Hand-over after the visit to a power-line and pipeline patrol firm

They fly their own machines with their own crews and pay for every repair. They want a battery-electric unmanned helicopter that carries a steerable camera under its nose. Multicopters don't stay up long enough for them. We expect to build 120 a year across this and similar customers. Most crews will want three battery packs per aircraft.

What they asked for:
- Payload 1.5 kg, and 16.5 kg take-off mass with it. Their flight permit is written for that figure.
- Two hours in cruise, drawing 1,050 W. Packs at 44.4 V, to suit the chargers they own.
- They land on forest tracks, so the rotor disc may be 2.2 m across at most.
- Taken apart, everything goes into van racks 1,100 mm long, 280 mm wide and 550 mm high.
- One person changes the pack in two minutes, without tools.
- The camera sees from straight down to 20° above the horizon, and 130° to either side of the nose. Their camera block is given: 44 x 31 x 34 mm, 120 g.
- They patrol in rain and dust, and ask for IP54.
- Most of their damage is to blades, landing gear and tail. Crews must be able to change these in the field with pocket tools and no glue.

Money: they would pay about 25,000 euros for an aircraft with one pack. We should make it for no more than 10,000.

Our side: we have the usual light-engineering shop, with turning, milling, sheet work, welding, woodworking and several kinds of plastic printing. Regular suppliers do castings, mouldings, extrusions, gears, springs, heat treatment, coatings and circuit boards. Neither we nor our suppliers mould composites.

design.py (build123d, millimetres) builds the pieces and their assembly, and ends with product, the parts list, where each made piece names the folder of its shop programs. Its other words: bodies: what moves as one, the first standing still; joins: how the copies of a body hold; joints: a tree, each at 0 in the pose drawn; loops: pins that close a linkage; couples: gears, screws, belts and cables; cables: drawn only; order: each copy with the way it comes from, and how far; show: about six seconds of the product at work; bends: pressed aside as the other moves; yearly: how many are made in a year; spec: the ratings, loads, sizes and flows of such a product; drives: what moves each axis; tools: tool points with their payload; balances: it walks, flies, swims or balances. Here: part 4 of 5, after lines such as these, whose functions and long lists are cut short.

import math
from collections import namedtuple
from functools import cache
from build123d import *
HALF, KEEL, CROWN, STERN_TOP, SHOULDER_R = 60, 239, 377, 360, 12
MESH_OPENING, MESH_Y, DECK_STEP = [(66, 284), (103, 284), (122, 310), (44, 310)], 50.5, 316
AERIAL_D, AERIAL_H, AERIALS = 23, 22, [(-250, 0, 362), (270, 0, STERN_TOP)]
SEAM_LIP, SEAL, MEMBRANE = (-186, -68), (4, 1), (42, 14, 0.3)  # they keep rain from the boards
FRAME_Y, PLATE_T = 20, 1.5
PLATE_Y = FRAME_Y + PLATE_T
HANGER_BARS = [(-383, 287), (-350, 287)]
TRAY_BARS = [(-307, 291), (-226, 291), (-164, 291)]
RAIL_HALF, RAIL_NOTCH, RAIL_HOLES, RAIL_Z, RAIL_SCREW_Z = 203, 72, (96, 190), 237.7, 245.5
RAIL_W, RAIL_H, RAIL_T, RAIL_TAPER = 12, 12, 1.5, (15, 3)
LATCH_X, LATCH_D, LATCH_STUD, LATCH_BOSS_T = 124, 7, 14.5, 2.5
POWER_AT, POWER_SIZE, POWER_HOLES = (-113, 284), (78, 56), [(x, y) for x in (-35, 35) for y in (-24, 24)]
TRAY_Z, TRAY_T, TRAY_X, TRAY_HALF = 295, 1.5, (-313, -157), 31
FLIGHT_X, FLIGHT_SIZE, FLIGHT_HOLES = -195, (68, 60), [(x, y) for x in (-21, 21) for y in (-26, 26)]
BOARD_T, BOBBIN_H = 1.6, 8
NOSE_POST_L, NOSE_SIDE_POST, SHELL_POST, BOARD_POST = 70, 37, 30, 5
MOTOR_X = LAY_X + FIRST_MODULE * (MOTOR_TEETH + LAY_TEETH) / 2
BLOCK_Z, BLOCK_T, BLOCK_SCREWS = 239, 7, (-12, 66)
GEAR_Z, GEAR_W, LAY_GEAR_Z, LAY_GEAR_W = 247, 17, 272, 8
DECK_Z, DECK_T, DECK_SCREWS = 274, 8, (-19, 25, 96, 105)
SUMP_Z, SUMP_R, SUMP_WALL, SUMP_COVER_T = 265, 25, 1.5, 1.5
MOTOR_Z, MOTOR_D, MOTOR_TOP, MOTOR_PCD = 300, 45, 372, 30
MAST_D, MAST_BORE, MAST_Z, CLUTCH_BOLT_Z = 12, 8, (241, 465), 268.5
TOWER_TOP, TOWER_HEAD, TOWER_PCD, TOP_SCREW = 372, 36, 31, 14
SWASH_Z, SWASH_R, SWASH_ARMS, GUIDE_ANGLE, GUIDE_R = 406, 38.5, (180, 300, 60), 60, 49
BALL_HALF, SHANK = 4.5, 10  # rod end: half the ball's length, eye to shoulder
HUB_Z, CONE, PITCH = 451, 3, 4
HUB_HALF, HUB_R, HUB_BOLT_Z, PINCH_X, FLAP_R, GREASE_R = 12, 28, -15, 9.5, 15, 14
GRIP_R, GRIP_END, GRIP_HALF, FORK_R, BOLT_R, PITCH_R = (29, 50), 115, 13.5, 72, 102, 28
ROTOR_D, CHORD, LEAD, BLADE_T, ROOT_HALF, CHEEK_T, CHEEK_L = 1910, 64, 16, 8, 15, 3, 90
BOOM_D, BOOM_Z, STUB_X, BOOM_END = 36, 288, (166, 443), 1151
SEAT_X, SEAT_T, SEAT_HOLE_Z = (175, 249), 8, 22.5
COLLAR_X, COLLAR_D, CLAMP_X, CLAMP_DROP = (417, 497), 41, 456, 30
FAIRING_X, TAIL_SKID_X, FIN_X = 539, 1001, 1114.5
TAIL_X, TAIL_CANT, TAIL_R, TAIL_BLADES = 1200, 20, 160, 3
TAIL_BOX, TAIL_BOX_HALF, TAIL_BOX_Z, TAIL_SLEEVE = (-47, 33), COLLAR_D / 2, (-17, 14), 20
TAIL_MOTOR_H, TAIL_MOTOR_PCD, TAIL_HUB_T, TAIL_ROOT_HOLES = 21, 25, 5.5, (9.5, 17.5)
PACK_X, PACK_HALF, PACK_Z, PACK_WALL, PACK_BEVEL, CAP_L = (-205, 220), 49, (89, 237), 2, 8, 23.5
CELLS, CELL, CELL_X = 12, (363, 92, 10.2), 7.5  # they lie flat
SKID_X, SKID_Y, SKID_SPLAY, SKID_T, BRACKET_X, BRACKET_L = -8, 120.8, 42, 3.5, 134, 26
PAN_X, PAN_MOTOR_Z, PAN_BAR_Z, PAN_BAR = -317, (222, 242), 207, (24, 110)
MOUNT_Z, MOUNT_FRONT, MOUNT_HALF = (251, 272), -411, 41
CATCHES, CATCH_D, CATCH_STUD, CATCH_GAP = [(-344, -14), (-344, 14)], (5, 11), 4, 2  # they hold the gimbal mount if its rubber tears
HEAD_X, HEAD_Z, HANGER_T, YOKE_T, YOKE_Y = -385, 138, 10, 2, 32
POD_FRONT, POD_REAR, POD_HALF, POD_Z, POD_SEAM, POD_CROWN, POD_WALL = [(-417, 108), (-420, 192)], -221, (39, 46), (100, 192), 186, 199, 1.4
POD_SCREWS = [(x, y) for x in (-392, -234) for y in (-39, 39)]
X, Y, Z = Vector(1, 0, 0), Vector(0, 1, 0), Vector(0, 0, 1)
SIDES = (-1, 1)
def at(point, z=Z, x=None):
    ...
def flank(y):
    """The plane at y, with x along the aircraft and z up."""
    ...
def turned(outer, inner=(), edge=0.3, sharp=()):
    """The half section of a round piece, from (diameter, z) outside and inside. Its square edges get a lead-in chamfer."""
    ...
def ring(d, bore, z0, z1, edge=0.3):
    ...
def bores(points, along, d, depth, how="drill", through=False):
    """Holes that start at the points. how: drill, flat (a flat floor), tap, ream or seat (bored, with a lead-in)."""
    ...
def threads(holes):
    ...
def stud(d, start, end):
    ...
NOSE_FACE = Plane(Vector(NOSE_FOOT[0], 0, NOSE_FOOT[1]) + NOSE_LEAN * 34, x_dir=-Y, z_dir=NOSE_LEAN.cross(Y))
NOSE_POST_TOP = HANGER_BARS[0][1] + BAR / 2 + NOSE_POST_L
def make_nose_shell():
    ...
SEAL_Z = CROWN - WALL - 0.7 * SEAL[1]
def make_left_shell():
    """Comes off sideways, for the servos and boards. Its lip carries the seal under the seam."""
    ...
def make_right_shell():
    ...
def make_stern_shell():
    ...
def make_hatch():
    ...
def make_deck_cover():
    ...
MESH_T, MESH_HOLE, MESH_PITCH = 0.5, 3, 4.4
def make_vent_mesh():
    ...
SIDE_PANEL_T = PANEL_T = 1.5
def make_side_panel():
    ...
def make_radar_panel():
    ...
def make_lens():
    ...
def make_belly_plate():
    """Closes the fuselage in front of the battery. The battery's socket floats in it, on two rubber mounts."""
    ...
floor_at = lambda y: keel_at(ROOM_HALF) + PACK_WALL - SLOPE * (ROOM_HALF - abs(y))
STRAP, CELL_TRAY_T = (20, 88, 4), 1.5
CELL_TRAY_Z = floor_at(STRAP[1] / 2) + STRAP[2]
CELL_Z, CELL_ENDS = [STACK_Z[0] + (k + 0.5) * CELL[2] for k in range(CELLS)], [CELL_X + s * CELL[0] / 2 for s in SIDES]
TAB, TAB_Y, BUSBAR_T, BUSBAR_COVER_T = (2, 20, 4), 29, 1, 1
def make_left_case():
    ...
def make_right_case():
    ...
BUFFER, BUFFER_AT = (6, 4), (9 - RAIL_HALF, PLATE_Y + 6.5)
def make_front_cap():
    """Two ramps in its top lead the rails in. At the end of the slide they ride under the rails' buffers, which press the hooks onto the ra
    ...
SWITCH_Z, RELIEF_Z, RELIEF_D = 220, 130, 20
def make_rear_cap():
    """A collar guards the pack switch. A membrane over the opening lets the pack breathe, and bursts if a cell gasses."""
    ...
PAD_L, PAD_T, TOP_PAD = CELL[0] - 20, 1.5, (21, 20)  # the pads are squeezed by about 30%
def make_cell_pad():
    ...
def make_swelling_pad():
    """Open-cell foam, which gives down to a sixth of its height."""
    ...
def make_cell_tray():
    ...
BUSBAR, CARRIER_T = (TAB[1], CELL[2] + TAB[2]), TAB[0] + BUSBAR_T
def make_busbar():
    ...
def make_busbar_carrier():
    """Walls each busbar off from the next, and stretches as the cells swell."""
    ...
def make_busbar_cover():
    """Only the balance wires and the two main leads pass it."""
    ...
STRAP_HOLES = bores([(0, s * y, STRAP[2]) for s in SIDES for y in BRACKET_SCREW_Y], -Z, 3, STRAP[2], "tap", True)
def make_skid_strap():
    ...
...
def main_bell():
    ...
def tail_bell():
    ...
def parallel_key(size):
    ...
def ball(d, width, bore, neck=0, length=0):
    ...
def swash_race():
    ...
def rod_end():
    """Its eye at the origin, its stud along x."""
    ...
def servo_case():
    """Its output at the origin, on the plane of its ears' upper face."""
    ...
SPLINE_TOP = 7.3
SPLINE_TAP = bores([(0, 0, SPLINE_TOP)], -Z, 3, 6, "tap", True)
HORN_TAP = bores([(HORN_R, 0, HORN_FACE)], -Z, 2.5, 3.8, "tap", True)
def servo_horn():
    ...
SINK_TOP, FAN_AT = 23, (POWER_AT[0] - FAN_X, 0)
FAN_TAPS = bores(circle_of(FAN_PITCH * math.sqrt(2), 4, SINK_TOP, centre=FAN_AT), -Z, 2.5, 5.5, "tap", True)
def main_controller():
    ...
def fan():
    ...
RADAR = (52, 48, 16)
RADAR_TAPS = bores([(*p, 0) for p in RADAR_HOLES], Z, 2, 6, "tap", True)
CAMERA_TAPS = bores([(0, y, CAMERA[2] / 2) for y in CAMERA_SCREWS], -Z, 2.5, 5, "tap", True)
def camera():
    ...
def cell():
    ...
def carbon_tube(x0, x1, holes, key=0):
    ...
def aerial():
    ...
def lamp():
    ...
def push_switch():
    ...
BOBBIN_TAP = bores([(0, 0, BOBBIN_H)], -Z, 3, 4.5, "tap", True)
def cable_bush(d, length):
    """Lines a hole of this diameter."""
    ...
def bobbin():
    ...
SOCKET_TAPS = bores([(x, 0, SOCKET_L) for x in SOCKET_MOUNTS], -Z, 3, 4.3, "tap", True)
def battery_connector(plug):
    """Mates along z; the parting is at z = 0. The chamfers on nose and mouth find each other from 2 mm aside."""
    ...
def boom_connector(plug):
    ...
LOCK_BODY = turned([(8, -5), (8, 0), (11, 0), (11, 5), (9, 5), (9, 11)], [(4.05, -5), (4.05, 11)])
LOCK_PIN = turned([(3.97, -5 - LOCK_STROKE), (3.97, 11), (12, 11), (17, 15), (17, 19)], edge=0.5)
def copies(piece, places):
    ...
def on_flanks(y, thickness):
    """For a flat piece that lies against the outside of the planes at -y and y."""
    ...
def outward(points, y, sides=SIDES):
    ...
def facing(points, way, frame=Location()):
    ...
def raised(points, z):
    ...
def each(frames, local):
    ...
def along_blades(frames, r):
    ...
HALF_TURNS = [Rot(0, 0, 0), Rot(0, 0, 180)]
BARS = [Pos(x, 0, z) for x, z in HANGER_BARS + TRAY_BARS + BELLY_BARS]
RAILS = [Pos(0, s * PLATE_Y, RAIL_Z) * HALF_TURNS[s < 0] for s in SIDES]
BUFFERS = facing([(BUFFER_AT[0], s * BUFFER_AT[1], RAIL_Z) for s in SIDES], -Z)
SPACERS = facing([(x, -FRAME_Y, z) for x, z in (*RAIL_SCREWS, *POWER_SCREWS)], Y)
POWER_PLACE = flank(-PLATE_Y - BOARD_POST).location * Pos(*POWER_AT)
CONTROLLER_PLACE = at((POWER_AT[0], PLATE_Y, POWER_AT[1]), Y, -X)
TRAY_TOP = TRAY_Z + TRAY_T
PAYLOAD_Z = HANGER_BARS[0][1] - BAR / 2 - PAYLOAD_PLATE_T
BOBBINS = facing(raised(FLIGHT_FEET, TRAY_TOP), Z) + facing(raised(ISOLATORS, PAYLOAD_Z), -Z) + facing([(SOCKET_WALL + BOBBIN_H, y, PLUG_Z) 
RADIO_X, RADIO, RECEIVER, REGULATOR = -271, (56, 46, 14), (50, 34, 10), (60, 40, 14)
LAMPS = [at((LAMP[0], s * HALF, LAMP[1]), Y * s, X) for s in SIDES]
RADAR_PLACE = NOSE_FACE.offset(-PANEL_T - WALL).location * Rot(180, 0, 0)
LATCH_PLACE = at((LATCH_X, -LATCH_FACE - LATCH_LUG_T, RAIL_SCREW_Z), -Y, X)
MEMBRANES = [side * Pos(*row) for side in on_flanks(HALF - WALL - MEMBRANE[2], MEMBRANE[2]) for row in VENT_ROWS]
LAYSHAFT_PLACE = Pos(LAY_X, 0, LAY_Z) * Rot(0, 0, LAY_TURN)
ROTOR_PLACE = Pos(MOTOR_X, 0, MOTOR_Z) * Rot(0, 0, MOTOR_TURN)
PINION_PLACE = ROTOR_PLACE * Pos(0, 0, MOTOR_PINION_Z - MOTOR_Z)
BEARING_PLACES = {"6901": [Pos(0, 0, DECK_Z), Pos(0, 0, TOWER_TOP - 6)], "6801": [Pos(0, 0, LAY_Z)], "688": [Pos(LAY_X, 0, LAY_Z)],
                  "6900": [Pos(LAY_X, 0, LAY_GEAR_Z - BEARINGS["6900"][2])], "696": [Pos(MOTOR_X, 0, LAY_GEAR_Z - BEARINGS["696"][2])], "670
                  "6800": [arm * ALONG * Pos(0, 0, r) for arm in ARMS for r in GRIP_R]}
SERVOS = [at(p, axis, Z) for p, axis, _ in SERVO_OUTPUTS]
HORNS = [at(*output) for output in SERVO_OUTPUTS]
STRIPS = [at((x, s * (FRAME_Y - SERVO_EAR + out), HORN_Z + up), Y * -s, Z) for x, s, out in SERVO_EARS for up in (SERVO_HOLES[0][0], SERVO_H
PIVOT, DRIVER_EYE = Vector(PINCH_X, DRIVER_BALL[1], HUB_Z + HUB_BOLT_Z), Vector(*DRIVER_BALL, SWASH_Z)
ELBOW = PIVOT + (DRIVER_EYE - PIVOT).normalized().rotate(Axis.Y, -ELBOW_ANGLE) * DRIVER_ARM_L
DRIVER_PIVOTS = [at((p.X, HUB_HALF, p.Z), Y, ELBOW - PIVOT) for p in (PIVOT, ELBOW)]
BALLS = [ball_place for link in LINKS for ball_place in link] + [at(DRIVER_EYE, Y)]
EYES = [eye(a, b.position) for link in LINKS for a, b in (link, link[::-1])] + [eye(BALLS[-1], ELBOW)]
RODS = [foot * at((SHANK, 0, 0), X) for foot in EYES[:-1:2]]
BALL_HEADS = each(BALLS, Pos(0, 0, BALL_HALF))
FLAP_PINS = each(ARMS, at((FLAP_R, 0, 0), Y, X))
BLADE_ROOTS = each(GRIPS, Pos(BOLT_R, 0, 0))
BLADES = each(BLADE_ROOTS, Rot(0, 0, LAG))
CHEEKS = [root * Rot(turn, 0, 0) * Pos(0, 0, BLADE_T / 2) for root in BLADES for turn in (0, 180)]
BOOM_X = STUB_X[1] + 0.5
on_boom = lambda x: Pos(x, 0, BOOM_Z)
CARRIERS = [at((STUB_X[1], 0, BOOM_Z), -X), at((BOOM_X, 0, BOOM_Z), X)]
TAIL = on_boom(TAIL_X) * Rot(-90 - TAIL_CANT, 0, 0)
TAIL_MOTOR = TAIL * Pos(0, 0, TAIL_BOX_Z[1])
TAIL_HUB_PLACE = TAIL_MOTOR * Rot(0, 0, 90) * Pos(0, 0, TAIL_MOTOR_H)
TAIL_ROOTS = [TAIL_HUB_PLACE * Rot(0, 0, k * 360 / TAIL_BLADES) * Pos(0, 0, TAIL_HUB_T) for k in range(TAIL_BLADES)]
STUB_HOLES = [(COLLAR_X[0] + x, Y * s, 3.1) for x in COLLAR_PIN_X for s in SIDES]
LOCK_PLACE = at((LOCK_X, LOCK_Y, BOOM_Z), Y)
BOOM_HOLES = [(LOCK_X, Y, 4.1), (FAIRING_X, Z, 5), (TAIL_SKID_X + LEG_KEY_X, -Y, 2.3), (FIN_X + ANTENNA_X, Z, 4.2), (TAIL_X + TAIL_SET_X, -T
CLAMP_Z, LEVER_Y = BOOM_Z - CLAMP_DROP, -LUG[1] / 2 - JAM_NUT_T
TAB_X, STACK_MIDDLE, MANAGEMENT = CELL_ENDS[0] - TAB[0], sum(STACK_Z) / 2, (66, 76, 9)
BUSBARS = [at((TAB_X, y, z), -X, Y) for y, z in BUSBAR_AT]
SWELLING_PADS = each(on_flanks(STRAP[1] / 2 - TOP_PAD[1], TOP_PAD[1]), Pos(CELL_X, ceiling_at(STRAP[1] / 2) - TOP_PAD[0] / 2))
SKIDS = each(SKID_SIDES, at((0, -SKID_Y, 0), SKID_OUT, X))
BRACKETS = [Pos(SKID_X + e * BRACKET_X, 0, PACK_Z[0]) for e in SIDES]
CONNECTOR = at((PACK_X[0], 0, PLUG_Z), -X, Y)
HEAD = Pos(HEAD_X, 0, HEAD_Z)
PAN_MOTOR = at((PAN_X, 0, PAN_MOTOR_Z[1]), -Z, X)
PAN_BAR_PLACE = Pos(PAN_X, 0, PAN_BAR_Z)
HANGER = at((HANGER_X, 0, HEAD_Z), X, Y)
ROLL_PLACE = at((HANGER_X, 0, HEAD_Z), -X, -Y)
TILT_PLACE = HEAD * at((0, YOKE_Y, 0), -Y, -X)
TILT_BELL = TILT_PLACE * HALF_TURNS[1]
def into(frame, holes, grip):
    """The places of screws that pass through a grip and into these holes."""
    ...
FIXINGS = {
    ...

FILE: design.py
    "pod": ("Tapping screw 2.2x9.5", facing(raised(POD_SCREWS, POD_SEAM + 2.5), Z)),

    "roll motor": ("Cap screw M2.5x14", into(ROLL_PLACE, ROLL_STATOR_TAPS, HANGER_T)),
    "yoke": ("Button screw M2.5x6", into(ROLL_PLACE, ROLL_BELL_TAPS, YOKE_T)),
    "tilt stop": ("Button screw M3x6", facing([(TILT_STOP_R, YOKE_Y + YOKE_T, 0)], Y, HEAD)),
    "tilt motor": ("Button screw M2.5x6", into(TILT_PLACE, TILT_STATOR_TAPS, YOKE_T)),
    "cradle": ("Button screw M2.5x6", into(TILT_BELL, TILT_BELL_TAPS, YOKE_T)),
    "camera": ("Button screw M2.5x6", into(HEAD, CAMERA_TAPS, YOKE_T)),
}


def stands(piece):
    return [place for kind, places in FIXINGS.values() if kind == piece for place in places]


def fixings(*jobs):
    """The names of the screws and nuts of these jobs."""
    found, counts = {}, {}
    for job, (kind, places) in FIXINGS.items():
        before = counts.get(kind, 0)
        counts[kind] = before + len(places)
        found[job] = [f"{kind}-{before + k + 1}" for k in range(len(places))]
    return [name for job in jobs for name in found[job]]


if __name__ == "__main__":
    assembly = Compound(children=[
        make_nose_shell(),  # Nose shell-1
        make_left_shell(),  # Left shell-1
        make_right_shell(),  # Right shell-1
        make_stern_shell(),  # Stern shell-1
        make_hatch(),  # Hatch-1
        make_deck_cover(),  # Deck cover-1
        make_belly_plate(),  # Belly plate-1
        *copies(make_vent_mesh(), on_flanks(MESH_Y - MESH_T, MESH_T)),  # Vent mesh
        *copies(box_part(MEMBRANE), MEMBRANES),  # Vent membrane
        Pos(sum(SEAM_LIP) / 2, 0.7 + SEAL[0] / 2, SEAL_Z) * box_part((SEAM_LIP[1] - SEAM_LIP[0], *SEAL), r=0.5),  # Seam seal-1
        *copies(make_side_panel(), on_flanks(HALF - SIDE_PANEL_T, SIDE_PANEL_T)),  # Side panel
        NOSE_FACE.offset(-PANEL_T).location * make_radar_panel(),  # Radar panel-1
        LAMPS[0] * make_lens(),  # Red lens-1
        LAMPS[1] * make_lens(),  # Green lens-1
        *copies(lamp(), each(LAMPS, Pos(0, 0, -1))),  # Position lamp
        *copies(aerial(), [Pos(*p) for p in AERIALS]),  # Satellite aerial
        RADAR_PLACE * box_part(RADAR, RADAR_TAPS),  # Radar-1

        *copies(make_side_plate(), on_flanks(FRAME_Y, PLATE_T)),  # Side plate
        *copies(make_cross_bar(), BARS),  # Cross bar
        *copies(make_rail(), RAILS),  # Battery rail
        *copies(round_part(ring(BUFFER[0], 0, 0, BUFFER[1], 0.8)), BUFFERS),  # Rail buffer
        at((LATCH_X, -PLATE_Y - RAIL_T, RAIL_SCREW_Z), -Y) * make_latch_boss(),  # Latch boss-1
        *copies(make_boom_seat(), [on_boom(x) for x in SEAT_X]),  # Boom seat
        *copies(spacer(2 * FRAME_Y), SPACERS),  # Frame spacer
        at((LATCH_X, -FRAME_Y, RAIL_SCREW_Z), Y) * round_part(ring(7, 0, 0, 2 * FRAME_Y), LATCH_TAPS),  # Latch spacer-1
        at((LATCH_X, -HALF, RAIL_SCREW_Z), -Y) * round_part(GROMMET),  # Latch grommet-1
        *copies(post(SHELL_POST), outward(NUT_POSTS + TRAY_BARS[1:], PLATE_Y)),  # Shell post
        *copies(post(NOSE_SIDE_POST), outward(TRAY_BARS[:1], PLATE_Y)),  # Nose side post
        Pos(HANGER_BARS[0][0], 0, NOSE_POST_TOP - NOSE_POST_L) * post(NOSE_POST_L),  # Nose top post-1
        *copies(post(BOARD_POST), outward(POWER_SCREWS, PLATE_Y, [-1])),  # Board post
        Pos(0, 0, TRAY_Z) * make_tray(),  # Avionics tray-1
        Pos(0, 0, PAYLOAD_Z) * make_payload_plate(),  # Payload plate-1
        *copies(make_payload_catch(), facing(raised(CATCHES, PAYLOAD_Z), -Z)),  # Payload catch
        *copies(bobbin(), BOBBINS),  # Isolator
        LATCH_PLACE * make_latch_pin(),  # Latch pin-1
        LATCH_PLACE * Pos(0, 0, LATCH_REACH) * make_latch_tag(),  # Latch tag-1
        POWER_PLACE * make_power_board(),  # Power board-1
        Pos(FLIGHT_X, 0, TRAY_TOP + BOBBIN_H) * make_flight_board(),  # Flight board-1
        CONTROLLER_PLACE * main_controller(),  # Main speed controller-1
        CONTROLLER_PLACE * Pos(*FAN_AT, SINK_TOP) * fan(),  # Fan-1
        at((POWER_AT[0], -FRAME_Y, POWER_AT[1]), Y, X) * box_part(REGULATOR),  # Servo regulator-1
        Pos(RADIO_X, 0, TRAY_TOP) * box_part(RADIO),  # Data link-1
        Pos(RADIO_X, 0, TRAY_Z - RECEIVER[2]) * box_part(RECEIVER),  # Satellite receiver-1

        Pos(0, 0, DECK_Z) * make_gear_deck(),  # Gear deck-1
        Pos(0, 0, BLOCK_Z) * make_lower_block(),  # Lower block-1
        Pos(0, 0, DECK_Z + DECK_T) * make_mast_tower(),  # Mast tower-1
        Pos(0, 0, DECK_Z + DECK_T) * make_gear_cover(),  # Gear cover-1
        *copies(round_part(ring(DOWEL_D + 0.01, 0, 0, DOWEL_L)), facing(round_motor(DOWEL_ANGLES, SUMP_Z - 2 * DOWEL_D), Z)),  # Gearbox dowel
        Pos(MOTOR_X, 0, MOTOR_SEAT_Z) * make_motor_seat(),  # Motor seat-1
        Pos(MOTOR_X, 0, MOTOR_Z) * main_stator(),  # Main motor stator-1
        ROTOR_PLACE * main_bell(),  # Main motor rotor-1
        PINION_PLACE * make_motor_pinion(),  # Motor pinion-1
        PINION_PLACE * at((MOTOR_KEY_FLOOR, 0, MOTOR_KEY_Z), X, Z) * parallel_key(MOTOR_KEY),  # Motor key-1
        LAYSHAFT_PLACE * make_layshaft(),  # Layshaft-1
        LAYSHAFT_PLACE * at((KEY_FLOOR, 0, KEY_Z), X, Z) * parallel_key(KEY),  # Parallel key-1
        LAYSHAFT_PLACE * Pos(0, 0, LAY_GEAR_Z - LAY_Z) * make_lay_gear(),  # Lay gear-1
        Pos(0, 0, GEAR_Z) * make_main_gear(),  # Main gear-1
        Pos(0, 0, GEAR_Z) * make_gear_hub(),  # Gear hub-1
        *copies(make_gear_guard(), HALF_TURNS),  # Gear guard
        Pos(0, 0, GEAR_Z + CLUTCH_Z[0]) * bearing("CSK15", True),  # Freewheel cup-1
        Pos(0, 0, GEAR_Z + CLUTCH_Z[0]) * bearing("CSK15", False),  # Freewheel race-1
        Pos(0, 0, GEAR_Z) * make_freewheel_sleeve(),  # Freewheel sleeve-1
        Pos(0, 0, MAST_Z[0]) * make_mast(),  # Mast-1
        Pos(0, 0, TOWER_TOP) * make_mast_collar(),  # Mast collar-1
        *copies(bearing("6901", True), BEARING_PLACES["6901"]),  # Mast bearing outer
        *copies(bearing("6901", False), BEARING_PLACES["6901"]),  # Mast bearing inner
        *copies(bearing("6801", True), BEARING_PLACES["6801"]),  # Foot bearing outer
        *copies(bearing("6801", False), BEARING_PLACES["6801"]),  # Foot bearing inner
        *copies(bearing("688", True), BEARING_PLACES["688"]),  # Layshaft bearing outer
        *copies(bearing("688", False), BEARING_PLACES["688"]),  # Layshaft bearing inner
        *copies(bearing("6900", True), BEARING_PLACES["6900"]),  # Neck bearing outer
        *copies(bearing("6900", False), BEARING_PLACES["6900"]),  # Neck bearing inner
        *copies(bearing("696", True), BEARING_PLACES["696"]),  # Motor bearing outer
        *copies(bearing("696", False), BEARING_PLACES["696"]),  # Motor bearing inner

        *copies(servo_case(), SERVOS),  # Servo case
        *copies(round_part(ring(6, 0, -5.45, SPLINE_TOP), SPLINE_TAP), HORNS),  # Servo output
        *copies(servo_horn(), HORNS),  # Servo horn
        *copies(make_nut_strip(), STRIPS),  # Nut strip
        *copies(make_servo_rod(), RODS[:3]),  # Servo rod
        *copies(make_pitch_rod(), RODS[3:]),  # Pitch rod
        *copies(rod_end(), EYES),  # Rod end
        *copies(ball(7, 5.4, 2.55, 4.4, 2 * BALL_HALF), BALLS),  # Rod end ball
        Pos(0, 0, TOWER_TOP) * make_top_plate(),  # Top plate-1
        GUIDE * make_swash_guide(),  # Swash guide-1
        BALL_HEADS[5] * make_guide_sleeve(),  # Guide sleeve-1
        BALL_HEADS[5] * make_guide_roller(),  # Guide roller-1
        Pos(0, 0, SWASH_Z) * make_lower_ring(),  # Lower swash ring-1
        Pos(0, 0, SWASH_Z) * make_upper_ring(),  # Upper swash ring-1
        Pos(0, 0, SWASH_Z) * swash_race(),  # Swash ball race-1
        Pos(0, 0, SWASH_Z) * ball(18, 10, MAST_D + 0.06),  # Swash ball-1
        *copies(bearing("6705", True), BEARING_PLACES["6705"]),  # Swash bearing outer
        *copies(bearing("6705", False), BEARING_PLACES["6705"]),  # Swash bearing inner
        DRIVER_PIVOTS[0] * Pos(0, 0, DRIVER_PLAY / 2) * make_driver_arm(),  # Driver arm-1
        at(ELBOW, Y, DRIVER_EYE - ELBOW) * make_driver_knuckle(),  # Driver knuckle-1
        *copies(make_pivot_bush(), DRIVER_PIVOTS),  # Pivot bush

        Pos(0, 0, HUB_Z) * make_rotor_hub(),  # Rotor hub-1
        *copies(make_spindle(), along_blades(ARMS, 0)),  # Spindle
        *copies(round_part(ring(FLAP_BUSH[0] + 0.03, FLAP_PIN_D + 0.02, -FLAP_BUSH[1] / 2, FLAP_BUSH[1] / 2, 0.2)), FLAP_PINS),  # Flap bush
        *copies(make_damper(), along_blades(ARMS, HUB_R - DAMPER_L)),  # Damper
        *copies(round_part(ring(12.8, SPINDLE_D, HUB_R, GRIP_R[0], 0)), along_blades(ARMS, 0)),  # Spindle shim
        *copies(bearing("6800", True), BEARING_PLACES["6800"]),  # Grip bearing outer
        *copies(bearing("6800", False), BEARING_PLACES["6800"]),  # Grip bearing inner
        *copies(make_bearing_spacer(), along_blades(ARMS, 0)),  # Bearing spacer
        *copies(round_part(ring(18.9, 14, -SHIM_T, 0, 0)), along_blades(GRIPS, THRUST_R)),  # Thrust shim
        *copies(round_part(ring(18, SPINDLE_D + 0.2, 0, THRUST_T / 2 - 0.02, 0.2)), along_blades(GRIPS, THRUST_R)),  # Thrust housing washer
        *copies(round_part(ring(17.8, SPINDLE_D, THRUST_T / 2 + 0.02, THRUST_T, 0.2)), along_blades(ARMS, THRUST_R)),  # Thrust shaft washer
        *copies(make_spindle_washer(), along_blades(ARMS, SPINDLE_R[1])),  # Spindle washer
        *copies(make_grip(), along_blades(GRIPS, 0)),  # Blade grip
        *copies(make_pitch_arm(), GRIPS),  # Pitch arm
        *copies(make_blade(), each(BLADES, Pos(0, 0, -BLADE_T / 2))),  # Main blade
        *copies(make_blade_weight(), each(BLADES, Pos(0, 0, -BLADE_T / 2))),  # Blade weight
        *copies(make_root_cheek(), CHEEKS),  # Root cheek
        *copies(make_blade_bush(), each(BLADE_ROOTS, Pos(0, 0, 0.1 - ROOT_T / 2))),  # Blade bush

        on_boom(STUB_X[0]) * carbon_tube(*STUB_X, STUB_HOLES),  # Boom stub-1
        on_boom(BOOM_X) * carbon_tube(BOOM_X, BOOM_END, BOOM_HOLES, CLAMP_X - BOOM_X + 2),  # Tail boom-1
        on_boom(COLLAR_X[0]) * make_boom_collar(),  # Boom collar-1
        flank(LEVER_Y).location * Pos(CLAMP_X, CLAMP_Z) * make_clamp_lever(),  # Clamp lever-1
        LOCK_PLACE * round_part(LOCK_BODY),  # Boom lock body-1
        LOCK_PLACE * round_part(LOCK_PIN),  # Boom lock pin-1
        *copies(make_plug_carrier(), CARRIERS),  # Plug carrier
        CARRIERS[0] * boom_connector(False),  # Boom socket-1
        CARRIERS[1] * boom_connector(True),  # Boom plug-1
        on_boom(FAIRING_X) * make_fairing(),  # Compass fairing-1
        on_boom(FAIRING_X) * Pos(-8, 0, 22) * box_part((30, 16, 5)),  # Compass-1
        on_boom(TAIL_SKID_X) * make_tail_leg(),  # Tail leg-1
        on_boom(TAIL_SKID_X) * flank(TAIL_SKID_T / 2).location * make_tail_skid(),  # Tail skid-1
        on_boom(FIN_X) * make_fin(),  # Fin-1
        on_boom(FIN_X + ANTENNA_X) * round_part(ring(4.1, 0, 21, 86)),  # Link antenna-1
        TAIL * make_tail_housing(),  # Tail housing-1
        TAIL * Pos(0, 0, TAIL_BOX_Z[0] - GRILLE_T) * make_grille(),  # Tail grille-1
        TAIL * at((TAIL_BOX[0] - 2, 0, 0), X) * cable_bush(16, 4),  # Tail cable bush-1
        TAIL * Pos(-6, 0, TAIL_BOX_Z[0]) * box_part((40, 20, 9)),  # Tail speed controller-1
        TAIL_MOTOR * motor_stator(46, 4, TAIL_MOTOR_H - 6, 6.05, TAIL_STATOR_TAPS),  # Tail motor stator-1
        TAIL_MOTOR * Rot(0, 0, 90) * tail_bell(),  # Tail motor rotor-1
        TAIL_HUB_PLACE * make_tail_hub(),  # Tail hub-1
        *copies(make_tail_blade(), TAIL_ROOTS),  # Tail blade

        make_left_case(),  # Battery left case-1
        make_right_case(),  # Battery right case-1
        make_front_cap(),  # Battery front cap-1
        make_rear_cap(),  # Battery rear cap-1
        Pos(CELL_X, 0, CELL_TRAY_Z) * make_cell_tray(),  # Cell tray-1
        *copies(cell(), [Pos(CELL_X, 0, z) for z in CELL_Z]),  # Cell
        *copies(make_cell_pad(), each(on_flanks(CELL[1] / 2, PAD_T), Pos(CELL_X, STACK_MIDDLE))),  # Cell pad
        *copies(make_swelling_pad(), SWELLING_PADS),  # Swelling pad
        *copies(make_busbar(), BUSBARS),  # Busbar
        Plane.YZ.offset(CELL_ENDS[0] - CARRIER_T).location * make_busbar_carrier(),  # Busbar carrier-1
        Plane.YZ.offset(CELL_ENDS[0] - CARRIER_T - BUSBAR_COVER_T).location * make_busbar_cover(),  # Busbar cover-1
        at((PACK_X[0] + PACK_WALL, 0, STACK_MIDDLE), X, Y) * box_part(MANAGEMENT),  # Battery management unit-1
        at((PACK_X[1] - PACK_WALL, 0, RELIEF_Z), -X) * round_part(ring(RELIEF_D + 8, 0, 0, MEMBRANE[2], 0)),  # Relief membrane-1
        CONNECTOR * battery_connector(True),  # Battery plug-1
        CONNECTOR * battery_connector(False),  # Battery socket-1
        at((PACK_X[1], 0, SWITCH_Z), X, Y) * push_switch(),  # Pack switch-1
        at((PACK_X[1], 0, SWITCH_Z), X, Y) * nut(7, False),  # Switch nut-1
        *copies(make_skid_strap(), [Pos(SKID_X + e * BRACKET_X, 0, floor_at(STRAP[1] / 2)) for e in SIDES]),  # Skid strap
        *copies(make_skid_bracket(), BRACKETS),  # Skid bracket
        *copies(make_skid(), SKIDS),  # Skid

        make_gimbal_mount(),  # Gimbal mount-1
        make_stop_arm(),  # Pan stop arm-1
        Pos(-368, 0, MOUNT_Z[0] + 1.6) * box_part((30, 34, 8)),  # Gimbal controller-1
        at(PAYLOAD_SOCKET, -X) * round_part(turned([(8, -3), (8, 0), (10, 0), (10, 2), (8, 2), (8, 11)], [(0, -3), (0, 4), (6, 4), (6, 11)])),  # Payload socket-1
        PAN_MOTOR * motor_stator(42, 6.5, PAN_H - 5.5, 11.05, PAN_STATOR_TAPS),  # Pan motor stator-1
        PAN_MOTOR * motor_bell(42, 6.5, PAN_H - 5.5, PAN_H, 11, 0.5, 8, PAN_BELL_TAPS),  # Pan motor rotor-1
        PAN_BAR_PLACE * make_pan_bar(),  # Pan bar-1
        PAN_BAR_PLACE * Pos(STOP_PIN_R, 0, 0) * round_part(ring(4.01, 0, 0, 22)),  # Pan stop pin-1
        PAN_BAR_PLACE * at((0, -PAN_BAR[1] / 2, KNOB_Z), -Y) * make_trim_knob(),  # Trim knob-1
        HANGER * make_pod_hanger(),  # Pod hanger-1
        HANGER * at((0, ROLL_STOP_R, HANGER_T), -Z) * round_part(ring(3.01, 0, 0, HANGER_T + ROLL_MOTOR[1] + YOKE_T)),  # Roll stop pin-1
        make_pod(),  # Pod-1
        make_pod_lid(),  # Pod lid-1
        pane(0),  # Pod window-1
        pane(1),  # Chin window-1
        pane(2),  # Floor window-1
        Pos(-274, 0, POD_CROWN - POD_WALL - 16) * box_part((64, 54, 16)),  # Video processor-1
        ROLL_PLACE * motor_stator(ROLL_MOTOR[0], 5.2, ROLL_MOTOR[1] - 5, 8.05, ROLL_STATOR_TAPS),  # Roll motor stator-1
        ROLL_PLACE * motor_bell(ROLL_MOTOR[0], 5.2, ROLL_MOTOR[1] - 5, ROLL_MOTOR[1], 8, 0.5, 6, ROLL_BELL_TAPS),  # Roll motor rotor-1
        HEAD * make_roll_yoke(),  # Roll yoke-1
        HEAD * at((TILT_STOP_R, YOKE_Y, 0), -Y) * spacer(YOKE_Y - CRADLE_Y),  # Tilt stop post-1
        TILT_PLACE * motor_stator(TILT_MOTOR[0], 5.2, TILT_MOTOR[1] - 5, 7.05, TILT_STATOR_TAPS),  # Tilt motor stator-1
        TILT_BELL * motor_bell(TILT_MOTOR[0], 5.2, TILT_MOTOR[1] - 5, TILT_MOTOR[1], 7, 0.5, 5, TILT_BELL_TAPS),  # Tilt motor rotor-1
        HEAD * make_camera_cradle(),  # Camera cradle-1
        HEAD * camera(),  # Camera-1
        HEAD * at((0, 0, -CAMERA[2] / 2), -Z, X) * box_part((16, 14, 3)),  # Gimbal inertial sensor-1
        PAN_BAR_PLACE * cable_bush(8, PAN_BAR_H),  # Pan cable bush-1
        HANGER * cable_bush(8, HANGER_T),  # Roll cable bush-1
        *copies(cable_bush(6, YOKE_T), facing([(0, YOKE_Y, 0), (0, CRADLE_Y, 0)], Y, HEAD)),  # Tilt cable bush

        *copies(button_screw(2.5, 6), stands("Button screw M2.5x6")),  # Button screw M2.5x6
        *copies(button_screw(2.5, 8), stands("Button screw M2.5x8")),  # Button screw M2.5x8
        *copies(button_screw(3, 5), stands("Button screw M3x5")),  # Button screw M3x5
        *copies(button_screw(3, 6), stands("Button screw M3x6")),  # Button screw M3x6
        *copies(button_screw(3, 8), stands("Button screw M3x8")),  # Button screw M3x8
        *copies(button_screw(3, 10), stands("Button screw M3x10")),  # Button screw M3x10
        *copies(button_screw(3, 12), stands("Button screw M3x12")),  # Button screw M3x12
        *copies(button_screw(3, 14), stands("Button screw M3x14")),  # Button screw M3x14
        *copies(button_screw(3, 16), stands("Button screw M3x16")),  # Button screw M3x16
        *copies(button_screw(4, 10), stands("Button screw M4x10")),  # Button screw M4x10
        *copies(button_screw(4, 16), stands("Button screw M4x16")),  # Button screw M4x16
        *copies(button_screw(4, 30), stands("Button screw M4x30")),  # Button screw M4x30
        *copies(button_screw(5, 25), stands("Button screw M5x25")),  # Button screw M5x25
        *copies(socket_screw(2, 5), stands("Cap screw M2x5")),  # Cap screw M2x5
        *copies(socket_screw(2, 8), stands("Cap screw M2x8")),  # Cap screw M2x8
        *copies(socket_screw(2.5, 12), stands("Cap screw M2.5x12")),  # Cap screw M2.5x12
        *copies(socket_screw(2.5, 14), stands("Cap screw M2.5x14")),  # Cap screw M2.5x14
        *copies(socket_screw(2.5, 25), stands("Cap screw M2.5x25")),  # Cap screw M2.5x25
        *copies(socket_screw(3, 5), stands("Cap screw M3x5")),  # Cap screw M3x5
        *copies(socket_screw(3, 10), stands("Cap screw M3x10")),  # Cap screw M3x10
        *copies(socket_screw(3, 16), stands("Cap screw M3x16")),  # Cap screw M3x16
        *copies(socket_screw(3, 25), stands("Cap screw M3x25")),  # Cap screw M3x25
        *copies(socket_screw(3, 30), stands("Cap screw M3x30")),  # Cap screw M3x30
        *copies(socket_screw(4, 12), stands("Cap screw M4x12")),  # Cap screw M4x12
        *copies(socket_screw(4, 20), stands("Cap screw M4x20")),  # Cap screw M4x20
        *copies(socket_screw(5, 35), stands("Cap screw M5x35")),  # Cap screw M5x35
        *copies(socket_screw(6, 12), stands("Cap screw M6x12")),  # Cap screw M6x12

        *copies(fitted_bolt(*FITTED_BOLTS["Fitted bolt M4x25"]), stands("Fitted bolt M4x25")),  # Fitted bolt M4x25
        *copies(fitted_bolt(*FITTED_BOLTS["Fitted bolt M4x30"]), stands("Fitted bolt M4x30")),  # Fitted bolt M4x30
        *copies(fitted_bolt(*FITTED_BOLTS["Shoulder screw 6x25"]), stands("Shoulder screw 6x25")),  # Shoulder screw 6x25
        *copies(round_part(ring(12, 6.4, 0, FLAP_WASHER_T, 0)), stands("Washer M6")),  # Washer M6
        *copies(sunk_screw(8), stands("Countersunk screw M3x8")),  # Countersunk screw M3x8
        *copies(nut(3), stands("Locknut M3")),  # Locknut M3
        *copies(nut(4), stands("Locknut M4")),  # Locknut M4
        *copies(nut(5), stands("Locknut M5")),  # Locknut M5
        *copies(nut(3, False), stands("Nut M3")),  # Nut M3
        *copies(set_screw(3), stands("Set screw M3x3")),  # Set screw M3x3
        *copies(set_screw(4), stands("Set screw M3x4")),  # Set screw M3x4
        *copies(tapping_screw(6.5), stands("Tapping screw 2.2x6.5")),  # Tapping screw 2.2x6.5
        *copies(tapping_screw(9.5), stands("Tapping screw 2.2x9.5")),  # Tapping screw 2.2x9.5
        *copies(nut(5, False, JAM_NUT_T), stands("Thin nut M5")),  # Thin nut M5
        *copies(nut(6, False), stands("Thin nut M6")),  # Thin nut M6
    ])


# ---------------------------------------------------------------- pieces, motion and order of assembly

def made(folder, material, finish, holes=(), **more):
    return {"folder": folder, "material": material, "finish": finish, **({"threads": threads(holes)} if threads(holes) else {}), **more}


def bought(name, finish, grams, tapped=(), **more):
    return {"bought": name, "finish": finish, "grams": grams, **({"threads": list(tapped)} if tapped else {}), **more}


def bolt_piece(kind, name, grams):
    _, plain, thread, length = FITTED_BOLTS[kind]
    return {kind: bought(name, "blackened steel", grams, stud(thread, (0, 0, -length), (0, 0, -plain)))}


def unit(name, **parts):
    """The fixed and the moving part of a bought unit."""
    return {part.replace("_", " "): bought(name, *how) for part, how in parts.items()}


def post_piece(length):
    return bought(f"aluminium spacer M3 x {length}, male-female", BLACK_METAL, round(0.2 + 0.05 * length, 1), stud(3, (0, 0, 0), (0, 0, -6)) + threads(post_tap(length)))


def named(piece, *numbers):
    return [f"{piece}-{n}" for n in numbers or [1]]


def upto(piece, count):
    return named(piece, *range(1, count + 1))


def ones(*pieces):
    return [f"{piece}-1" for piece in pieces]


def xyz(v):
    return [round(c, 4) for c in Vector(v)]


AL7075, AL6061, AL5052 = "aluminium 7075-T6", "aluminium 6061-T6", "aluminium 5052-H32"
NYLON, LAMINATE, STEEL, CASE_STEEL = "PA12", "phenolic laminate", "alloy steel 42CrMo4", "case-hardening steel 16MnCr5"
SHELL, GREY, PACK, POD, BLACK = "#242423 paint", "#3b3c3e paint", "#1e1e1d paint", "#495050 paint", "#141414 plastic"
BLACK_METAL, DARK_METAL, GREY_METAL, BRIGHT = "#161616 anodised aluminium", "#2f2f2d anodised aluminium", "#5c5c5c anodised aluminium", "aluminium"
CASE = "#1e1e1d plastic"
STANDARDS = {"Cap screw": "ISO4762", "Button screw": "ISO7380", "Countersunk screw": "ISO10642", "Set screw": "ISO4026", "Tapping screw": "TAPPING",
             "Locknut": "ISO10511", "Nut": "ISO4032", "Thin nut": "ISO4035", "Washer": "ISO7089"}
BALL_BEARINGS = {"Mast": "6901", "Foot": "6801", "Layshaft": "688", "Neck": "6900", "Motor": "696", "Grip": "6800"}

pieces = {
    "Nose shell": made("nose_shell", NYLON, SHELL), "Stern shell": made("stern_shell", NYLON, SHELL),
    "Left shell": made("left_shell", NYLON, SHELL), "Right shell": made("right_shell", NYLON, SHELL), "Gear guard": made("gear_guard", NYLON, BLACK),
    "Hatch": made("hatch", NYLON, GREY), "Deck cover": made("deck_cover", NYLON, SHELL), "Belly plate": made("belly_plate", NYLON, SHELL),
    "Vent mesh": made("vent_mesh", AL5052, BLACK_METAL), "Side panel": made("side_panel", LAMINATE, GREY), "Radar panel": made("radar_panel", LAMINATE, SHELL),
    "Red lens": made("lens", "PETG", "#a01526 plastic"), "Green lens": made("lens", "PETG", "#147a3c plastic"),
    "Side plate": made("side_plate", AL7075, BLACK_METAL), "Cross bar": made("cross_bar", AL6061, BRIGHT, BAR_HOLES), "Battery rail": made("rail", AL5052, BLACK_METAL),
    "Boom seat": made("boom_seat", AL6061, BRIGHT, SEAT_HOLES), "Avionics tray": made("tray", LAMINATE, BLACK), "Payload plate": made("payload_plate", AL7075, BRIGHT, PAYLOAD_TAPS),
    "Payload catch": made("payload_catch", "stainless steel 420", "stainless steel", threads=stud(3, (0, 0, 0), (0, 0, -CATCH_STUD))),
    "Latch pin": made("latch_pin", "stainless steel 420", "stainless steel", threads=stud(4, (0, 0, -LATCH_STUD), (0, 0, LATCH_THREAD - LATCH_STUD))),
    "Latch tag": made("latch_tag", AL6061, BLACK_METAL), "Latch boss": made("latch_boss", AL6061, BRIGHT),
    "Power board": made("power_board", "FR4", "green plastic"), "Flight board": made("flight_board", "FR4", "green plastic"),
    "Gear deck": made("gear_deck", AL7075, BRIGHT, DECK_HOLES), "Lower block": made("lower_block", AL7075, BRIGHT, BLOCK_HOLES),
    "Mast tower": made("mast_tower", AL7075, BLACK_METAL, TOWER_HOLES), "Motor seat": made("motor_seat", AL6061, BRIGHT, MOTOR_SEAT_HOLES),
    "Gear cover": made("gear_cover", AL5052, BRIGHT), "Freewheel sleeve": made("freewheel_sleeve", STEEL, "steel"),
    "Motor pinion": made("motor_pinion", CASE_STEEL, "steel", MOTOR_PINION_HOLE), "Layshaft": made("layshaft", CASE_STEEL, "steel"),
    "Lay gear": made("lay_gear", CASE_STEEL, "steel"), "Main gear": made("main_gear", "acetal (POM)", "white plastic"), "Gear hub": made("gear_hub", AL7075, BRIGHT, GEAR_HUB_HOLES),
    "Mast": made("mast", STEEL, "gold"), "Mast collar": made("mast_collar", AL7075, BLACK_METAL, MAST_COLLAR_HOLES),
    "Nut strip": made("nut_strip", AL7075, BRIGHT, STRIP_TAPS), "Servo rod": made("servo_rod", AL7075, BLACK_METAL, rod_holes(SERVO_ROD_L)),
    "Pitch rod": made("pitch_rod", AL7075, BLACK_METAL, rod_holes(PITCH_ROD_L)), "Top plate": made("top_plate", LAMINATE, BLACK),
    "Swash guide": made("swash_guide", "acetal (POM)", BLACK), "Guide sleeve": made("guide_sleeve", "brass C360", "brass"),
    "Guide roller": made("guide_roller", "brass C360", "brass"),
    "Lower swash ring": made("lower_ring", AL7075, BLACK_METAL, LOWER_RING_HOLES), "Upper swash ring": made("upper_ring", AL7075, BLACK_METAL, UPPER_RING_HOLES),
    "Driver arm": made("driver_arm", AL7075, BLACK_METAL), "Driver knuckle": made("driver_knuckle", AL7075, BLACK_METAL, KNUCKLE_HOLES), "Pivot bush": made("pivot_bush", "brass C360", "brass"),
    "Rotor hub": made("rotor_hub", AL7075, BLACK_METAL, GREASE_HOLES + PINCH_TAPS), "Spindle": made("spindle", STEEL, "steel", SPINDLE_TAP), "Damper": made("damper", "rubber NBR", "black rubber"),
    "Bearing spacer": made("bearing_spacer", AL6061, BRIGHT),
    "Spindle washer": made("spindle_washer", STEEL, "steel"), "Blade grip": made("grip", AL7075, BLACK_METAL, GRIP_HOLES), "Pitch arm": made("pitch_arm", AL7075, BLACK_METAL, PITCH_ARM_HOLES),
    "Main blade": made("blade", "spruce", "#e9e9e9 paint"), "Blade weight": made("blade_weight", "brass C360", "#e9e9e9 paint"),
    "Root cheek": made("root_cheek", AL7075, "#e9e9e9 paint"), "Blade bush": made("blade_bush", "brass C360", "brass"),
    "Boom collar": made("boom_collar", AL6061, "#3a3a3a anodised aluminium", COLLAR_HOLES + LOCK_HOLE), "Clamp lever": made("clamp_lever", AL7075, BLACK_METAL), "Plug carrier": made("plug_carrier", NYLON, BLACK),
    "Compass fairing": made("fairing", NYLON, BLACK), "Tail leg": made("tail_leg", NYLON, BLACK), "Tail skid": made("tail_skid", LAMINATE, BLACK), "Fin": made("fin", NYLON, BLACK),
    "Tail housing": made("tail_housing", AL6061, GREY, TAIL_BOX_HOLES), "Tail grille": made("grille", AL5052, DARK_METAL), "Tail hub": made("tail_hub", AL7075, BLACK_METAL, TAIL_HUB_HOLES),
    "Tail blade": made("tail_blade", NYLON, "#6d6d6d paint"),
    "Battery left case": made("left_case", "PC-ABS V0", CASE), "Battery right case": made("right_case", "PC-ABS V0", CASE),
    "Battery front cap": made("front_cap", NYLON, PACK), "Battery rear cap": made("rear_cap", NYLON, PACK),
    "Cell pad": made("cell_pad", "foam", "black foam"), "Busbar": made("busbar", "copper", "copper"), "Skid strap": made("skid_strap", AL7075, BRIGHT, STRAP_HOLES),
    "Cell tray": made("cell_tray", LAMINATE, BLACK), "Swelling pad": made("swelling_pad", "foam", "black foam"),
    "Busbar carrier": made("busbar_carrier", "silicone", "red rubber"), "Busbar cover": made("busbar_cover", "silicone", "red rubber"),
    "Skid bracket": made("skid_bracket", AL7075, DARK_METAL, BRACKET_TAPS), "Skid": made("skid", AL7075, DARK_METAL),
    "Gimbal mount": made("gimbal_mount", NYLON, "#4a4a4a paint"), "Pan stop arm": made("stop_arm", AL5052, GREY_METAL), "Pan bar": made("pan_bar", AL6061, GREY_METAL, PAN_BAR_HOLES),
    "Trim knob": made("trim_knob", AL6061, GREY_METAL, threads=stud(4, (0, 0, -7), (0, 0, -1.2))), "Pod hanger": made("pod_hanger", AL6061, GREY_METAL, HANGER_HOLES),
    "Pod": made("pod", NYLON, POD), "Pod lid": made("pod_lid", NYLON, POD),
    "Roll yoke": made("roll_yoke", AL5052, BLACK_METAL), "Camera cradle": made("camera_cradle", AL5052, BLACK_METAL),

    **unit("brushless outrunner motor 4572, 320 rpm/V, 50 V, 2 kW", Main_motor_stator=(BLACK_METAL, 260, threads(MAIN_STATOR_TAPS)), Main_motor_rotor=("#8c8c8c paint", 160)),
    **unit("brushless outrunner motor 4008, 180 rpm/V, 50 V, 400 W", Tail_motor_stator=(BLACK_METAL, 65, threads(TAIL_STATOR_TAPS)), Tail_motor_rotor=(BLACK_METAL, 40, threads(TAIL_BELL_TAPS))),
    **unit("hollow-shaft gimbal motor 3506 with encoder, 12 V", Pan_motor_stator=("#4a4a4a paint", 50, threads(PAN_STATOR_TAPS)), Pan_motor_rotor=("#4a4a4a paint", 32, threads(PAN_BELL_TAPS))),
    **unit("hollow-shaft gimbal motor 2804 with encoder, 12 V", Roll_motor_stator=(BLACK_METAL, 26, threads(ROLL_STATOR_TAPS)), Roll_motor_rotor=(BLACK_METAL, 16, threads(ROLL_BELL_TAPS))),
    **unit("hollow-shaft gimbal motor 2204 with encoder, 12 V", Tilt_motor_stator=(BLACK_METAL, 16, threads(TILT_STATOR_TAPS)), Tilt_motor_rotor=(BLACK_METAL, 10, threads(TILT_BELL_TAPS))),
    **unit("low-profile brushless servo 40 x 20, 7.4 V, 3.5 N m, 8 A stalled", Servo_case=(BLACK, 56), Servo_output=("steel", 3, threads(SPLINE_TAP))),
    **unit("rod end M3 with 2.5 mm ball", Rod_end=(BLACK, 1.2, stud(3, (SHANK, 0, 0), (SHANK + 5, 0, 0))), Rod_end_ball=("steel", 1)),
    **unit("polymer spherical bearing igubal EGLM-12, 12 x 22 x 10, bore E10 for sliding", Swash_ball_race=(BLACK, 1.6), Swash_ball=("#d9cf9f plastic", 1.4)),
    **unit("sprag freewheel with ball bearing CSK15, 15 x 35 x 11", Freewheel_cup=("steel", 42), Freewheel_race=("steel", 18)),
    **unit("indexing plunger with spring, M8 x 0.75, pin 4 x 5", Boom_lock_body=("blackened steel", 6, stud(8, (0, 0, -5), (0, 0, 0))), Boom_lock_pin=(BLACK, 4)),
    **unit("ball bearing 6705-2RS, 25 x 32 x 4", Swash_bearing_outer=("steel", 4.5), Swash_bearing_inner=("steel", 2.5)),
    **unit("thrust ball bearing F10-18M", Thrust_housing_washer=("steel", 2.6), Thrust_shaft_washer=("steel", 2.4)),
    **{f"{job} bearing {part}": {"bought": f"BEARING {size}"} for job, size in BALL_BEARINGS.items() for part in ("outer", "inner")},
    **{kind: {"bought": f"{STANDARDS[kind.rpartition(' ')[0]]} {kind.split()[-1]}", "finish": "blackened steel"} for kind, _ in FIXINGS.values() if kind not in FITTED_BOLTS},
    **bolt_piece("Fitted bolt M4x25", "socket screw M4 x 25, 12.9, with a ground shank 16 long", 3.2), **bolt_piece("Fitted bolt M4x30", "socket screw M4 x 30, 12.9, with a ground shank 20 long", 3.7),
    **bolt_piece("Shoulder screw 6x25", "shoulder screw ISO 7379 6 x 25, M5, 12.9", 9),
    **{f"{place} window": bought(f"coated window glass 1.5 mm, cut to {size}", "#3c4646 plastic", grams, material="glass")
       for place, size, grams in (("Pod", "56 x 62", 13), ("Chin", "56 x 9", 2), ("Floor", "66 x 49", 12))},
    **{f"{job} cable bush": bought(f"nylon cable bush {size}", "white plastic", grams)
       for job, size, grams in (("Pan", "8 x 15", 0.3), ("Roll", "8 x 10", 0.2), ("Tilt", "6 x 2", 0.03), ("Tail", "16 x 4", 0.2))},
    "Servo horn": bought("aluminium servo horn, 25 splines, 18 mm", BLACK_METAL, 2, threads(HORN_TAP)),
    "Parallel key": bought("parallel key DIN 6885 A 3 x 3 x 8", "steel", 0.5), "Motor key": bought("parallel key DIN 6885 A 2 x 2 x 12", "steel", 0.4),
    "Pan stop pin": {"bought": "ISO2338 4x22"}, "Roll stop pin": {"bought": "ISO2338 3x26"}, "Gearbox dowel": {"bought": "ISO2338 3x28"},
    "Tilt stop post": bought("aluminium spacer M3 x 15, female", BLACK_METAL, 0.6, threads(spacer_taps(YOKE_Y - CRADLE_Y))),
    "Flap bush": bought("steel-backed PTFE bush 6 x 8 x 10", "steel", 1.6), "Rail buffer": bought("rubber buffer 6 x 4, 70 Shore", "black rubber", 0.15, material="rubber EPDM"),
    "Vent membrane": bought("self-adhesive vent membrane, ePTFE, 42 x 14", BLACK, 0.1), "Relief membrane": bought("self-adhesive battery vent and burst membrane, ePTFE, 28 mm", BLACK, 0.1),
    "Seam seal": bought("closed-cell foam tape 4 x 1, 118 long", "black foam", 0.1, material="foam"),
    "Spindle shim": bought("shim ring 10 x 12.8 x 1", "steel", 0.4), "Thrust shim": bought("shim ring 14 x 18.9 x 0.5", "steel", 0.5),
    "Frame spacer": bought("aluminium spacer M3 x 40, female", BLACK_METAL, 1.9, threads(spacer_taps(2 * FRAME_Y))),
    "Latch spacer": bought("aluminium spacer M4 x 40, female", BLACK_METAL, 3.5, threads(LATCH_TAPS)), "Latch grommet": bought("EPDM grommet 6.85 x 9.5", "black rubber", 0.2, material="rubber EPDM"),
    "Shell post": post_piece(SHELL_POST), "Nose side post": post_piece(NOSE_SIDE_POST), "Nose top post": post_piece(NOSE_POST_L), "Board post": post_piece(BOARD_POST),
    "Isolator": bought("rubber bobbin mount 8 x 8, M3 male-female", "black rubber", 1.5, stud(3, (0, 0, 0), (0, 0, -4)) + threads(BOBBIN_TAP)),
    "Boom stub": bought("carbon tube 36 x 34, cut and drilled to 277", "#292927 plastic", 47), "Tail boom": bought("carbon tube 36 x 34, cut, drilled and slotted to 707.5", "#292927 plastic", 120),
    "Main speed controller": bought("potted brushless speed controller with governor, 50 V 80 A", BLACK_METAL, 95, threads(FAN_TAPS)), "Fan": bought("fan 35 x 35 x 10, 12 V 1.5 W", BLACK, 11),
    "Servo regulator": bought("servo voltage regulator, 50 V in, 7.4 V 25 A, 50 A at its peak", BLACK_METAL, 55),
    "Tail speed controller": bought("brushless speed controller, 50 V 20 A", BLACK, 16),
    "Data link": bought("data and video radio 1.4 GHz, 12 V 6 W", BRIGHT, 45), "Link antenna": bought("dipole antenna 1.4 GHz", BLACK, 3),
    "Satellite receiver": bought("dual-antenna RTK receiver, 5 V 1 W", BLACK, 20), "Compass": bought("magnetometer module, 5 V", BLACK, 4),
    "Satellite aerial": bought("helical GNSS antenna, M6 stud", BLACK, 10, stud(6, (0, 0, 0), (0, 0, -6))),
    "Radar": bought("millimetre-wave radar 60 m, 12 V 2 W", BLACK, 40, threads(RADAR_TAPS)), "Position lamp": {"bought": "LED 3"},
    "Boom socket": bought("round socket, 2 x 20 A, 6 signals and one 50 ohm coaxial contact", BLACK, 8), "Boom plug": bought("round plug, 2 x 20 A, 6 signals and one 50 ohm coaxial contact", BLACK, 8),
    "Battery socket": bought("blade socket, 2 x 90 A and 4 signals, anti-spark", BLACK, 12, threads(SOCKET_TAPS)), "Battery plug": bought("blade plug, 2 x 90 A and 4 signals", BLACK, 14),
    "Cell": bought("lithium pouch cell 3.7 V 60 Ah, 308 Wh/kg, 2 C", BRIGHT, 720),
    "Pack switch": bought("push switch 50 V 1 A, bush M7 x 0.75", BLACK, 3, stud(7, (0, 0, 3), (0, 0, -4))),
    "Switch nut": bought("panel nut M7 x 0.75", "nickel", 0.6, threads(bores([(0, 0, 0)], Z, 7, NUTS[7][1], "tap"))),
    "Battery management unit": bought("battery management unit 12S 100 A with fuse, protection and thermistor", "green plastic", 70),
    "Gimbal controller": bought("three-axis gimbal controller, 12 V", "green plastic", 12), "Payload socket": bought("panel socket M8, 6 poles", "nickel", 4),
    "Gimbal inertial sensor": bought("inertial sensor for the gimbal controller, 5 V", "green plastic", 1.5), "Video processor": bought("video encoder and tracker, 12 V 5 W", BRIGHT, 85),
    "Camera": bought("zoom camera block with laser rangefinder, 12 V 4 W", BLACK, 120, threads(CAMERA_TAPS)),
}

bodies = {
    "frame": [],
    "rotor": [*ones("Mast", "Main gear", "Gear hub", "Freewheel cup", "Freewheel race", "Freewheel sleeve", "Mast collar", "Foot bearing inner", "Rotor hub", "Pivot bush"), *upto("Grip bearing inner", 4),
              *[name for piece in ("Mast bearing inner", "Spindle", "Flap bush", "Damper", "Spindle shim", "Bearing spacer", "Thrust shaft washer", "Spindle washer") for name in upto(piece, 2)],
              *fixings("main gear", "clutch", "clutch nut", "mast collar", "flap pins", "flap washers", "flap nuts", "grease", "spindle ends", "hub", "hub nut", "pinch", "driver")],
    "layshaft": ones("Layshaft", "Lay gear", "Parallel key", "Layshaft bearing inner", "Neck bearing inner"),
    "motor": [*ones("Main motor rotor", "Motor pinion", "Motor key", "Motor bearing inner"), *fixings("pinion")],
    "swash ball": ones("Swash ball"),
    "upper ring": [*ones("Upper swash ring", "Swash ball race", "Swash bearing inner"), *named("Rod end ball", 7, 9, 11), *fixings("ring balls", "driver ball")],
    "lower ring": [*ones("Lower swash ring", "Swash bearing outer", "Guide sleeve"), *named("Rod end ball", 2, 4, 6), *fixings("swash balls", "guide pin")],
    "guide roller": ones("Guide roller"),
    **{f"horn {k}": [f"Servo output-{k}", f"Servo horn-{k}", f"Rod end ball-{2 * k - 1}", *fixings(f"horn {k}", f"horn ball {k}")] for k in (1, 2, 3)},
    **{f"servo link {k}": [f"Servo rod-{k}", *named("Rod end", 2 * k - 1, 2 * k)] for k in (1, 2, 3)},
    **{f"pitch link {k}": [f"Pitch rod-{k}", *named("Rod end", 2 * k + 5, 2 * k + 6)] for k in (1, 2)},
    **{f"grip {k}": [f"Blade grip-{k}", f"Pitch arm-{k}", f"Thrust shim-{k}", f"Thrust housing washer-{k}", f"Rod end ball-{2 * k + 6}", *named("Grip bearing outer", 2 * k - 1, 2 * k),
                     *fixings(f"pitch arm {k}", f"pitch ball {k}", f"blade {k}", f"blade nut {k}")] for k in (1, 2)},
    **{f"blade {k}": [f"Main blade-{k}", f"Blade weight-{k}", f"Blade bush-{k}", *named("Root cheek", 2 * k - 1, 2 * k)] for k in (1, 2)},
    "driver arm": ones("Driver arm"),
    "driver link": ["Driver knuckle-1", "Rod end-11", "Pivot bush-2", *fixings("elbow")],
    "tail rotor": [*ones("Tail motor rotor", "Tail hub"), *upto("Tail blade", TAIL_BLADES), *fixings("tail hub", "tail blades")],
    "lever": ["Clamp lever-1", *fixings("clamp", "jam nut")],
    "lock pin": ones("Boom lock pin"),
    "tail": [*ones("Tail boom", "Boom plug", "Compass fairing", "Compass", "Tail leg", "Tail skid", "Fin", "Link antenna", "Tail housing", "Tail cable bush", "Tail grille",
                   "Tail speed controller", "Tail motor stator"), "Plug carrier-2", *fixings("leg", "leg key", "leg nuts", "fin", "fin nuts", "tail housing", "tail motor", "grille")],
    "latch": ones("Latch pin", "Latch tag"),
    "battery": [*ones("Battery left case", "Battery right case", "Battery front cap", "Battery rear cap", "Battery management unit", "Battery plug", "Pack switch", "Switch nut",
                      "Cell tray", "Busbar carrier", "Busbar cover", "Relief membrane"),
                *upto("Cell", CELLS), *upto("Busbar", CELLS - 1), *[name for piece in ("Cell pad", "Swelling pad", "Skid strap", "Skid bracket", "Skid") for name in upto(piece, 2)],
                *fixings("skid 1", "skid 2", "brackets", "caps")],
    "pod": [*ones("Pan motor rotor", "Pan bar", "Pan stop pin", "Trim knob", "Pod hanger", "Pod", "Pod lid", "Pod window", "Video processor", "Roll motor stator",
                  "Chin window", "Floor window", "Roll stop pin", "Pan cable bush", "Roll cable bush"),
            *fixings("pan bar", "hanger", "lid", "pod", "roll motor")],
    "yoke": [*ones("Roll motor rotor", "Roll yoke", "Tilt motor stator", "Tilt cable bush", "Tilt stop post"), *fixings("yoke", "tilt motor", "tilt stop")],
    "camera": [*ones("Tilt motor rotor", "Camera cradle", "Camera", "Gimbal inertial sensor"), "Tilt cable bush-2", *fixings("cradle", "camera")],
}


def joined(how, *pairs):
    return [[a if "-" in a else f"{a}-1", b if "-" in b else f"{b}-1", how] for a, b in pairs]


# Screws in metal that have no locknut are set with threadlocker; those of skids, skid brackets and tail blades have a nylon patch instead
# Mast, motor shaft and spindles slide through their bearings, and the lower block slides off the layshaft's, so that each comes out without a puller
joins = [
    *joined("press", ("Freewheel cup", "Gear hub"), ("Freewheel race", "Freewheel sleeve"), ("Lay gear", "Layshaft"), ("Layshaft bearing inner", "Layshaft"), ("Neck bearing inner", "Layshaft"),
            *[(f"Gearbox dowel-{k}", "Gear deck") for k in (1, 2)], *[(f"Flap bush-{k}", f"Spindle-{k}") for k in (1, 2)], ("Latch tag", "Latch pin"),
            ("Pan stop pin", "Pan bar"), ("Roll stop pin", "Pod hanger")),
    *joined("press", *[(f"Servo horn-{k}", f"Servo output-{k}") for k in (1, 2, 3)]),
    # Retaining compound
    *joined("glue", ("Mast bearing outer-1", "Gear deck"), ("Mast bearing outer-2", "Mast tower"), ("Foot bearing outer", "Lower block"),
            ("Neck bearing outer", "Gear deck"), ("Motor bearing outer", "Gear deck"), ("Swash bearing inner", "Upper swash ring"),
            ("Swash bearing outer", "Lower swash ring"), *[(f"Grip bearing outer-{k}", f"Blade grip-{(k + 1) // 2}") for k in (1, 2, 3, 4)]),
    # Epoxy
    *joined("glue", *[(f"Boom seat-{k}", "Boom stub") for k in (1, 2)], ("Boom collar", "Boom stub"), ("Plug carrier-1", "Boom stub"), ("Plug carrier-2", "Tail boom"),
            ("Boom socket", "Plug carrier-1"), ("Boom plug", "Plug carrier-2"), ("Tail housing", "Tail boom"), ("Swash ball race", "Upper swash ring"), ("Battery plug", "Battery front cap"),
            *[(f"Root cheek-{k}", f"Main blade-{(k + 1) // 2}") for k in (1, 2, 3, 4)], *[(f"{piece}-{k}", f"Main blade-{k}") for piece in ("Blade bush", "Blade weight") for k in (1, 2)],
            *[(f"Nut strip-{k}", f"Side plate-{(k - 1) // 2}") for k in (3, 4, 5, 6)], ("Latch boss", "Battery rail"), ("Payload socket", "Gimbal mount"),
            ("Pan cable bush", "Pan bar"), ("Roll cable bush", "Pod hanger"), ("Tilt cable bush-1", "Roll yoke"), ("Tilt cable bush-2", "Camera cradle"), ("Tail cable bush", "Tail housing")),
    # Elastic adhesive, which also seals
    *joined("glue", *[(f"Vent mesh-{k}", "Deck cover") for k in (1, 2)], *[(f"Side panel-{k}", "Stern shell") for k in (1, 2)], ("Red lens", "Left shell"), ("Green lens", "Right shell"),
            ("Position lamp-1", "Red lens"), ("Position lamp-2", "Green lens"), ("Compass fairing", "Tail boom"), ("Link antenna", "Fin"),
            *[(f"{place} window", "Pod") for place in ("Pod", "Chin", "Floor")], ("Battery left case", "Battery right case"), ("Busbar carrier", "Cell-6"), ("Busbar cover", "Busbar carrier"),
            *[(f"Rail buffer-{k}", f"Battery rail-{k}") for k in (1, 2)]),
    # Adhesive tape
    *joined("glue", ("Data link", "Avionics tray"), ("Satellite receiver", "Avionics tray"), ("Compass", "Compass fairing"), ("Tail speed controller", "Tail grille"),
            ("Gimbal controller", "Gimbal mount"), ("Video processor", "Pod lid"), ("Battery management unit", "Battery front cap"),
            *[(f"Cell-{k}", f"Cell-{k + 1}") for k in range(1, CELLS)], ("Cell tray", "Cell"), *[(f"Cell pad-{k}", "Cell-6") for k in (1, 2)], *[(f"Swelling pad-{k}", f"Cell-{CELLS}") for k in (1, 2)],
            ("Relief membrane", "Battery rear cap"), *[(f"Vent membrane-{k}", "Left shell" if k < 3 else "Right shell") for k in (1, 2, 3, 4)], ("Seam seal", "Left shell"),
            ("Servo regulator", "Side plate"), ("Gimbal inertial sensor", "Camera")),
    *joined("weld", *[(f"Busbar-{k}", f"Cell-{k + n}") for k in range(1, CELLS) for n in (0, 1)]),
    *joined("clamp", ("Tail leg", "Tail boom"), ("Fin", "Tail boom"), ("Rotor hub", "Mast")),
]


def joint(name, kind, on, moves, point, axis, span=None, **more):
    return {"name": name, "type": kind, "on": on, "moves": moves, "at": xyz(point), "axis": xyz(axis), **({"range": span} if span else {}), **more}


SERVO_SWING, SWASH_TRAVEL, SWASH_TILT, FOLD, LEVER_OPEN = 35, 10, 10, 125, 184  # open, the clamp's lever lies under the boom
LATCH_OUT = 21 * 360
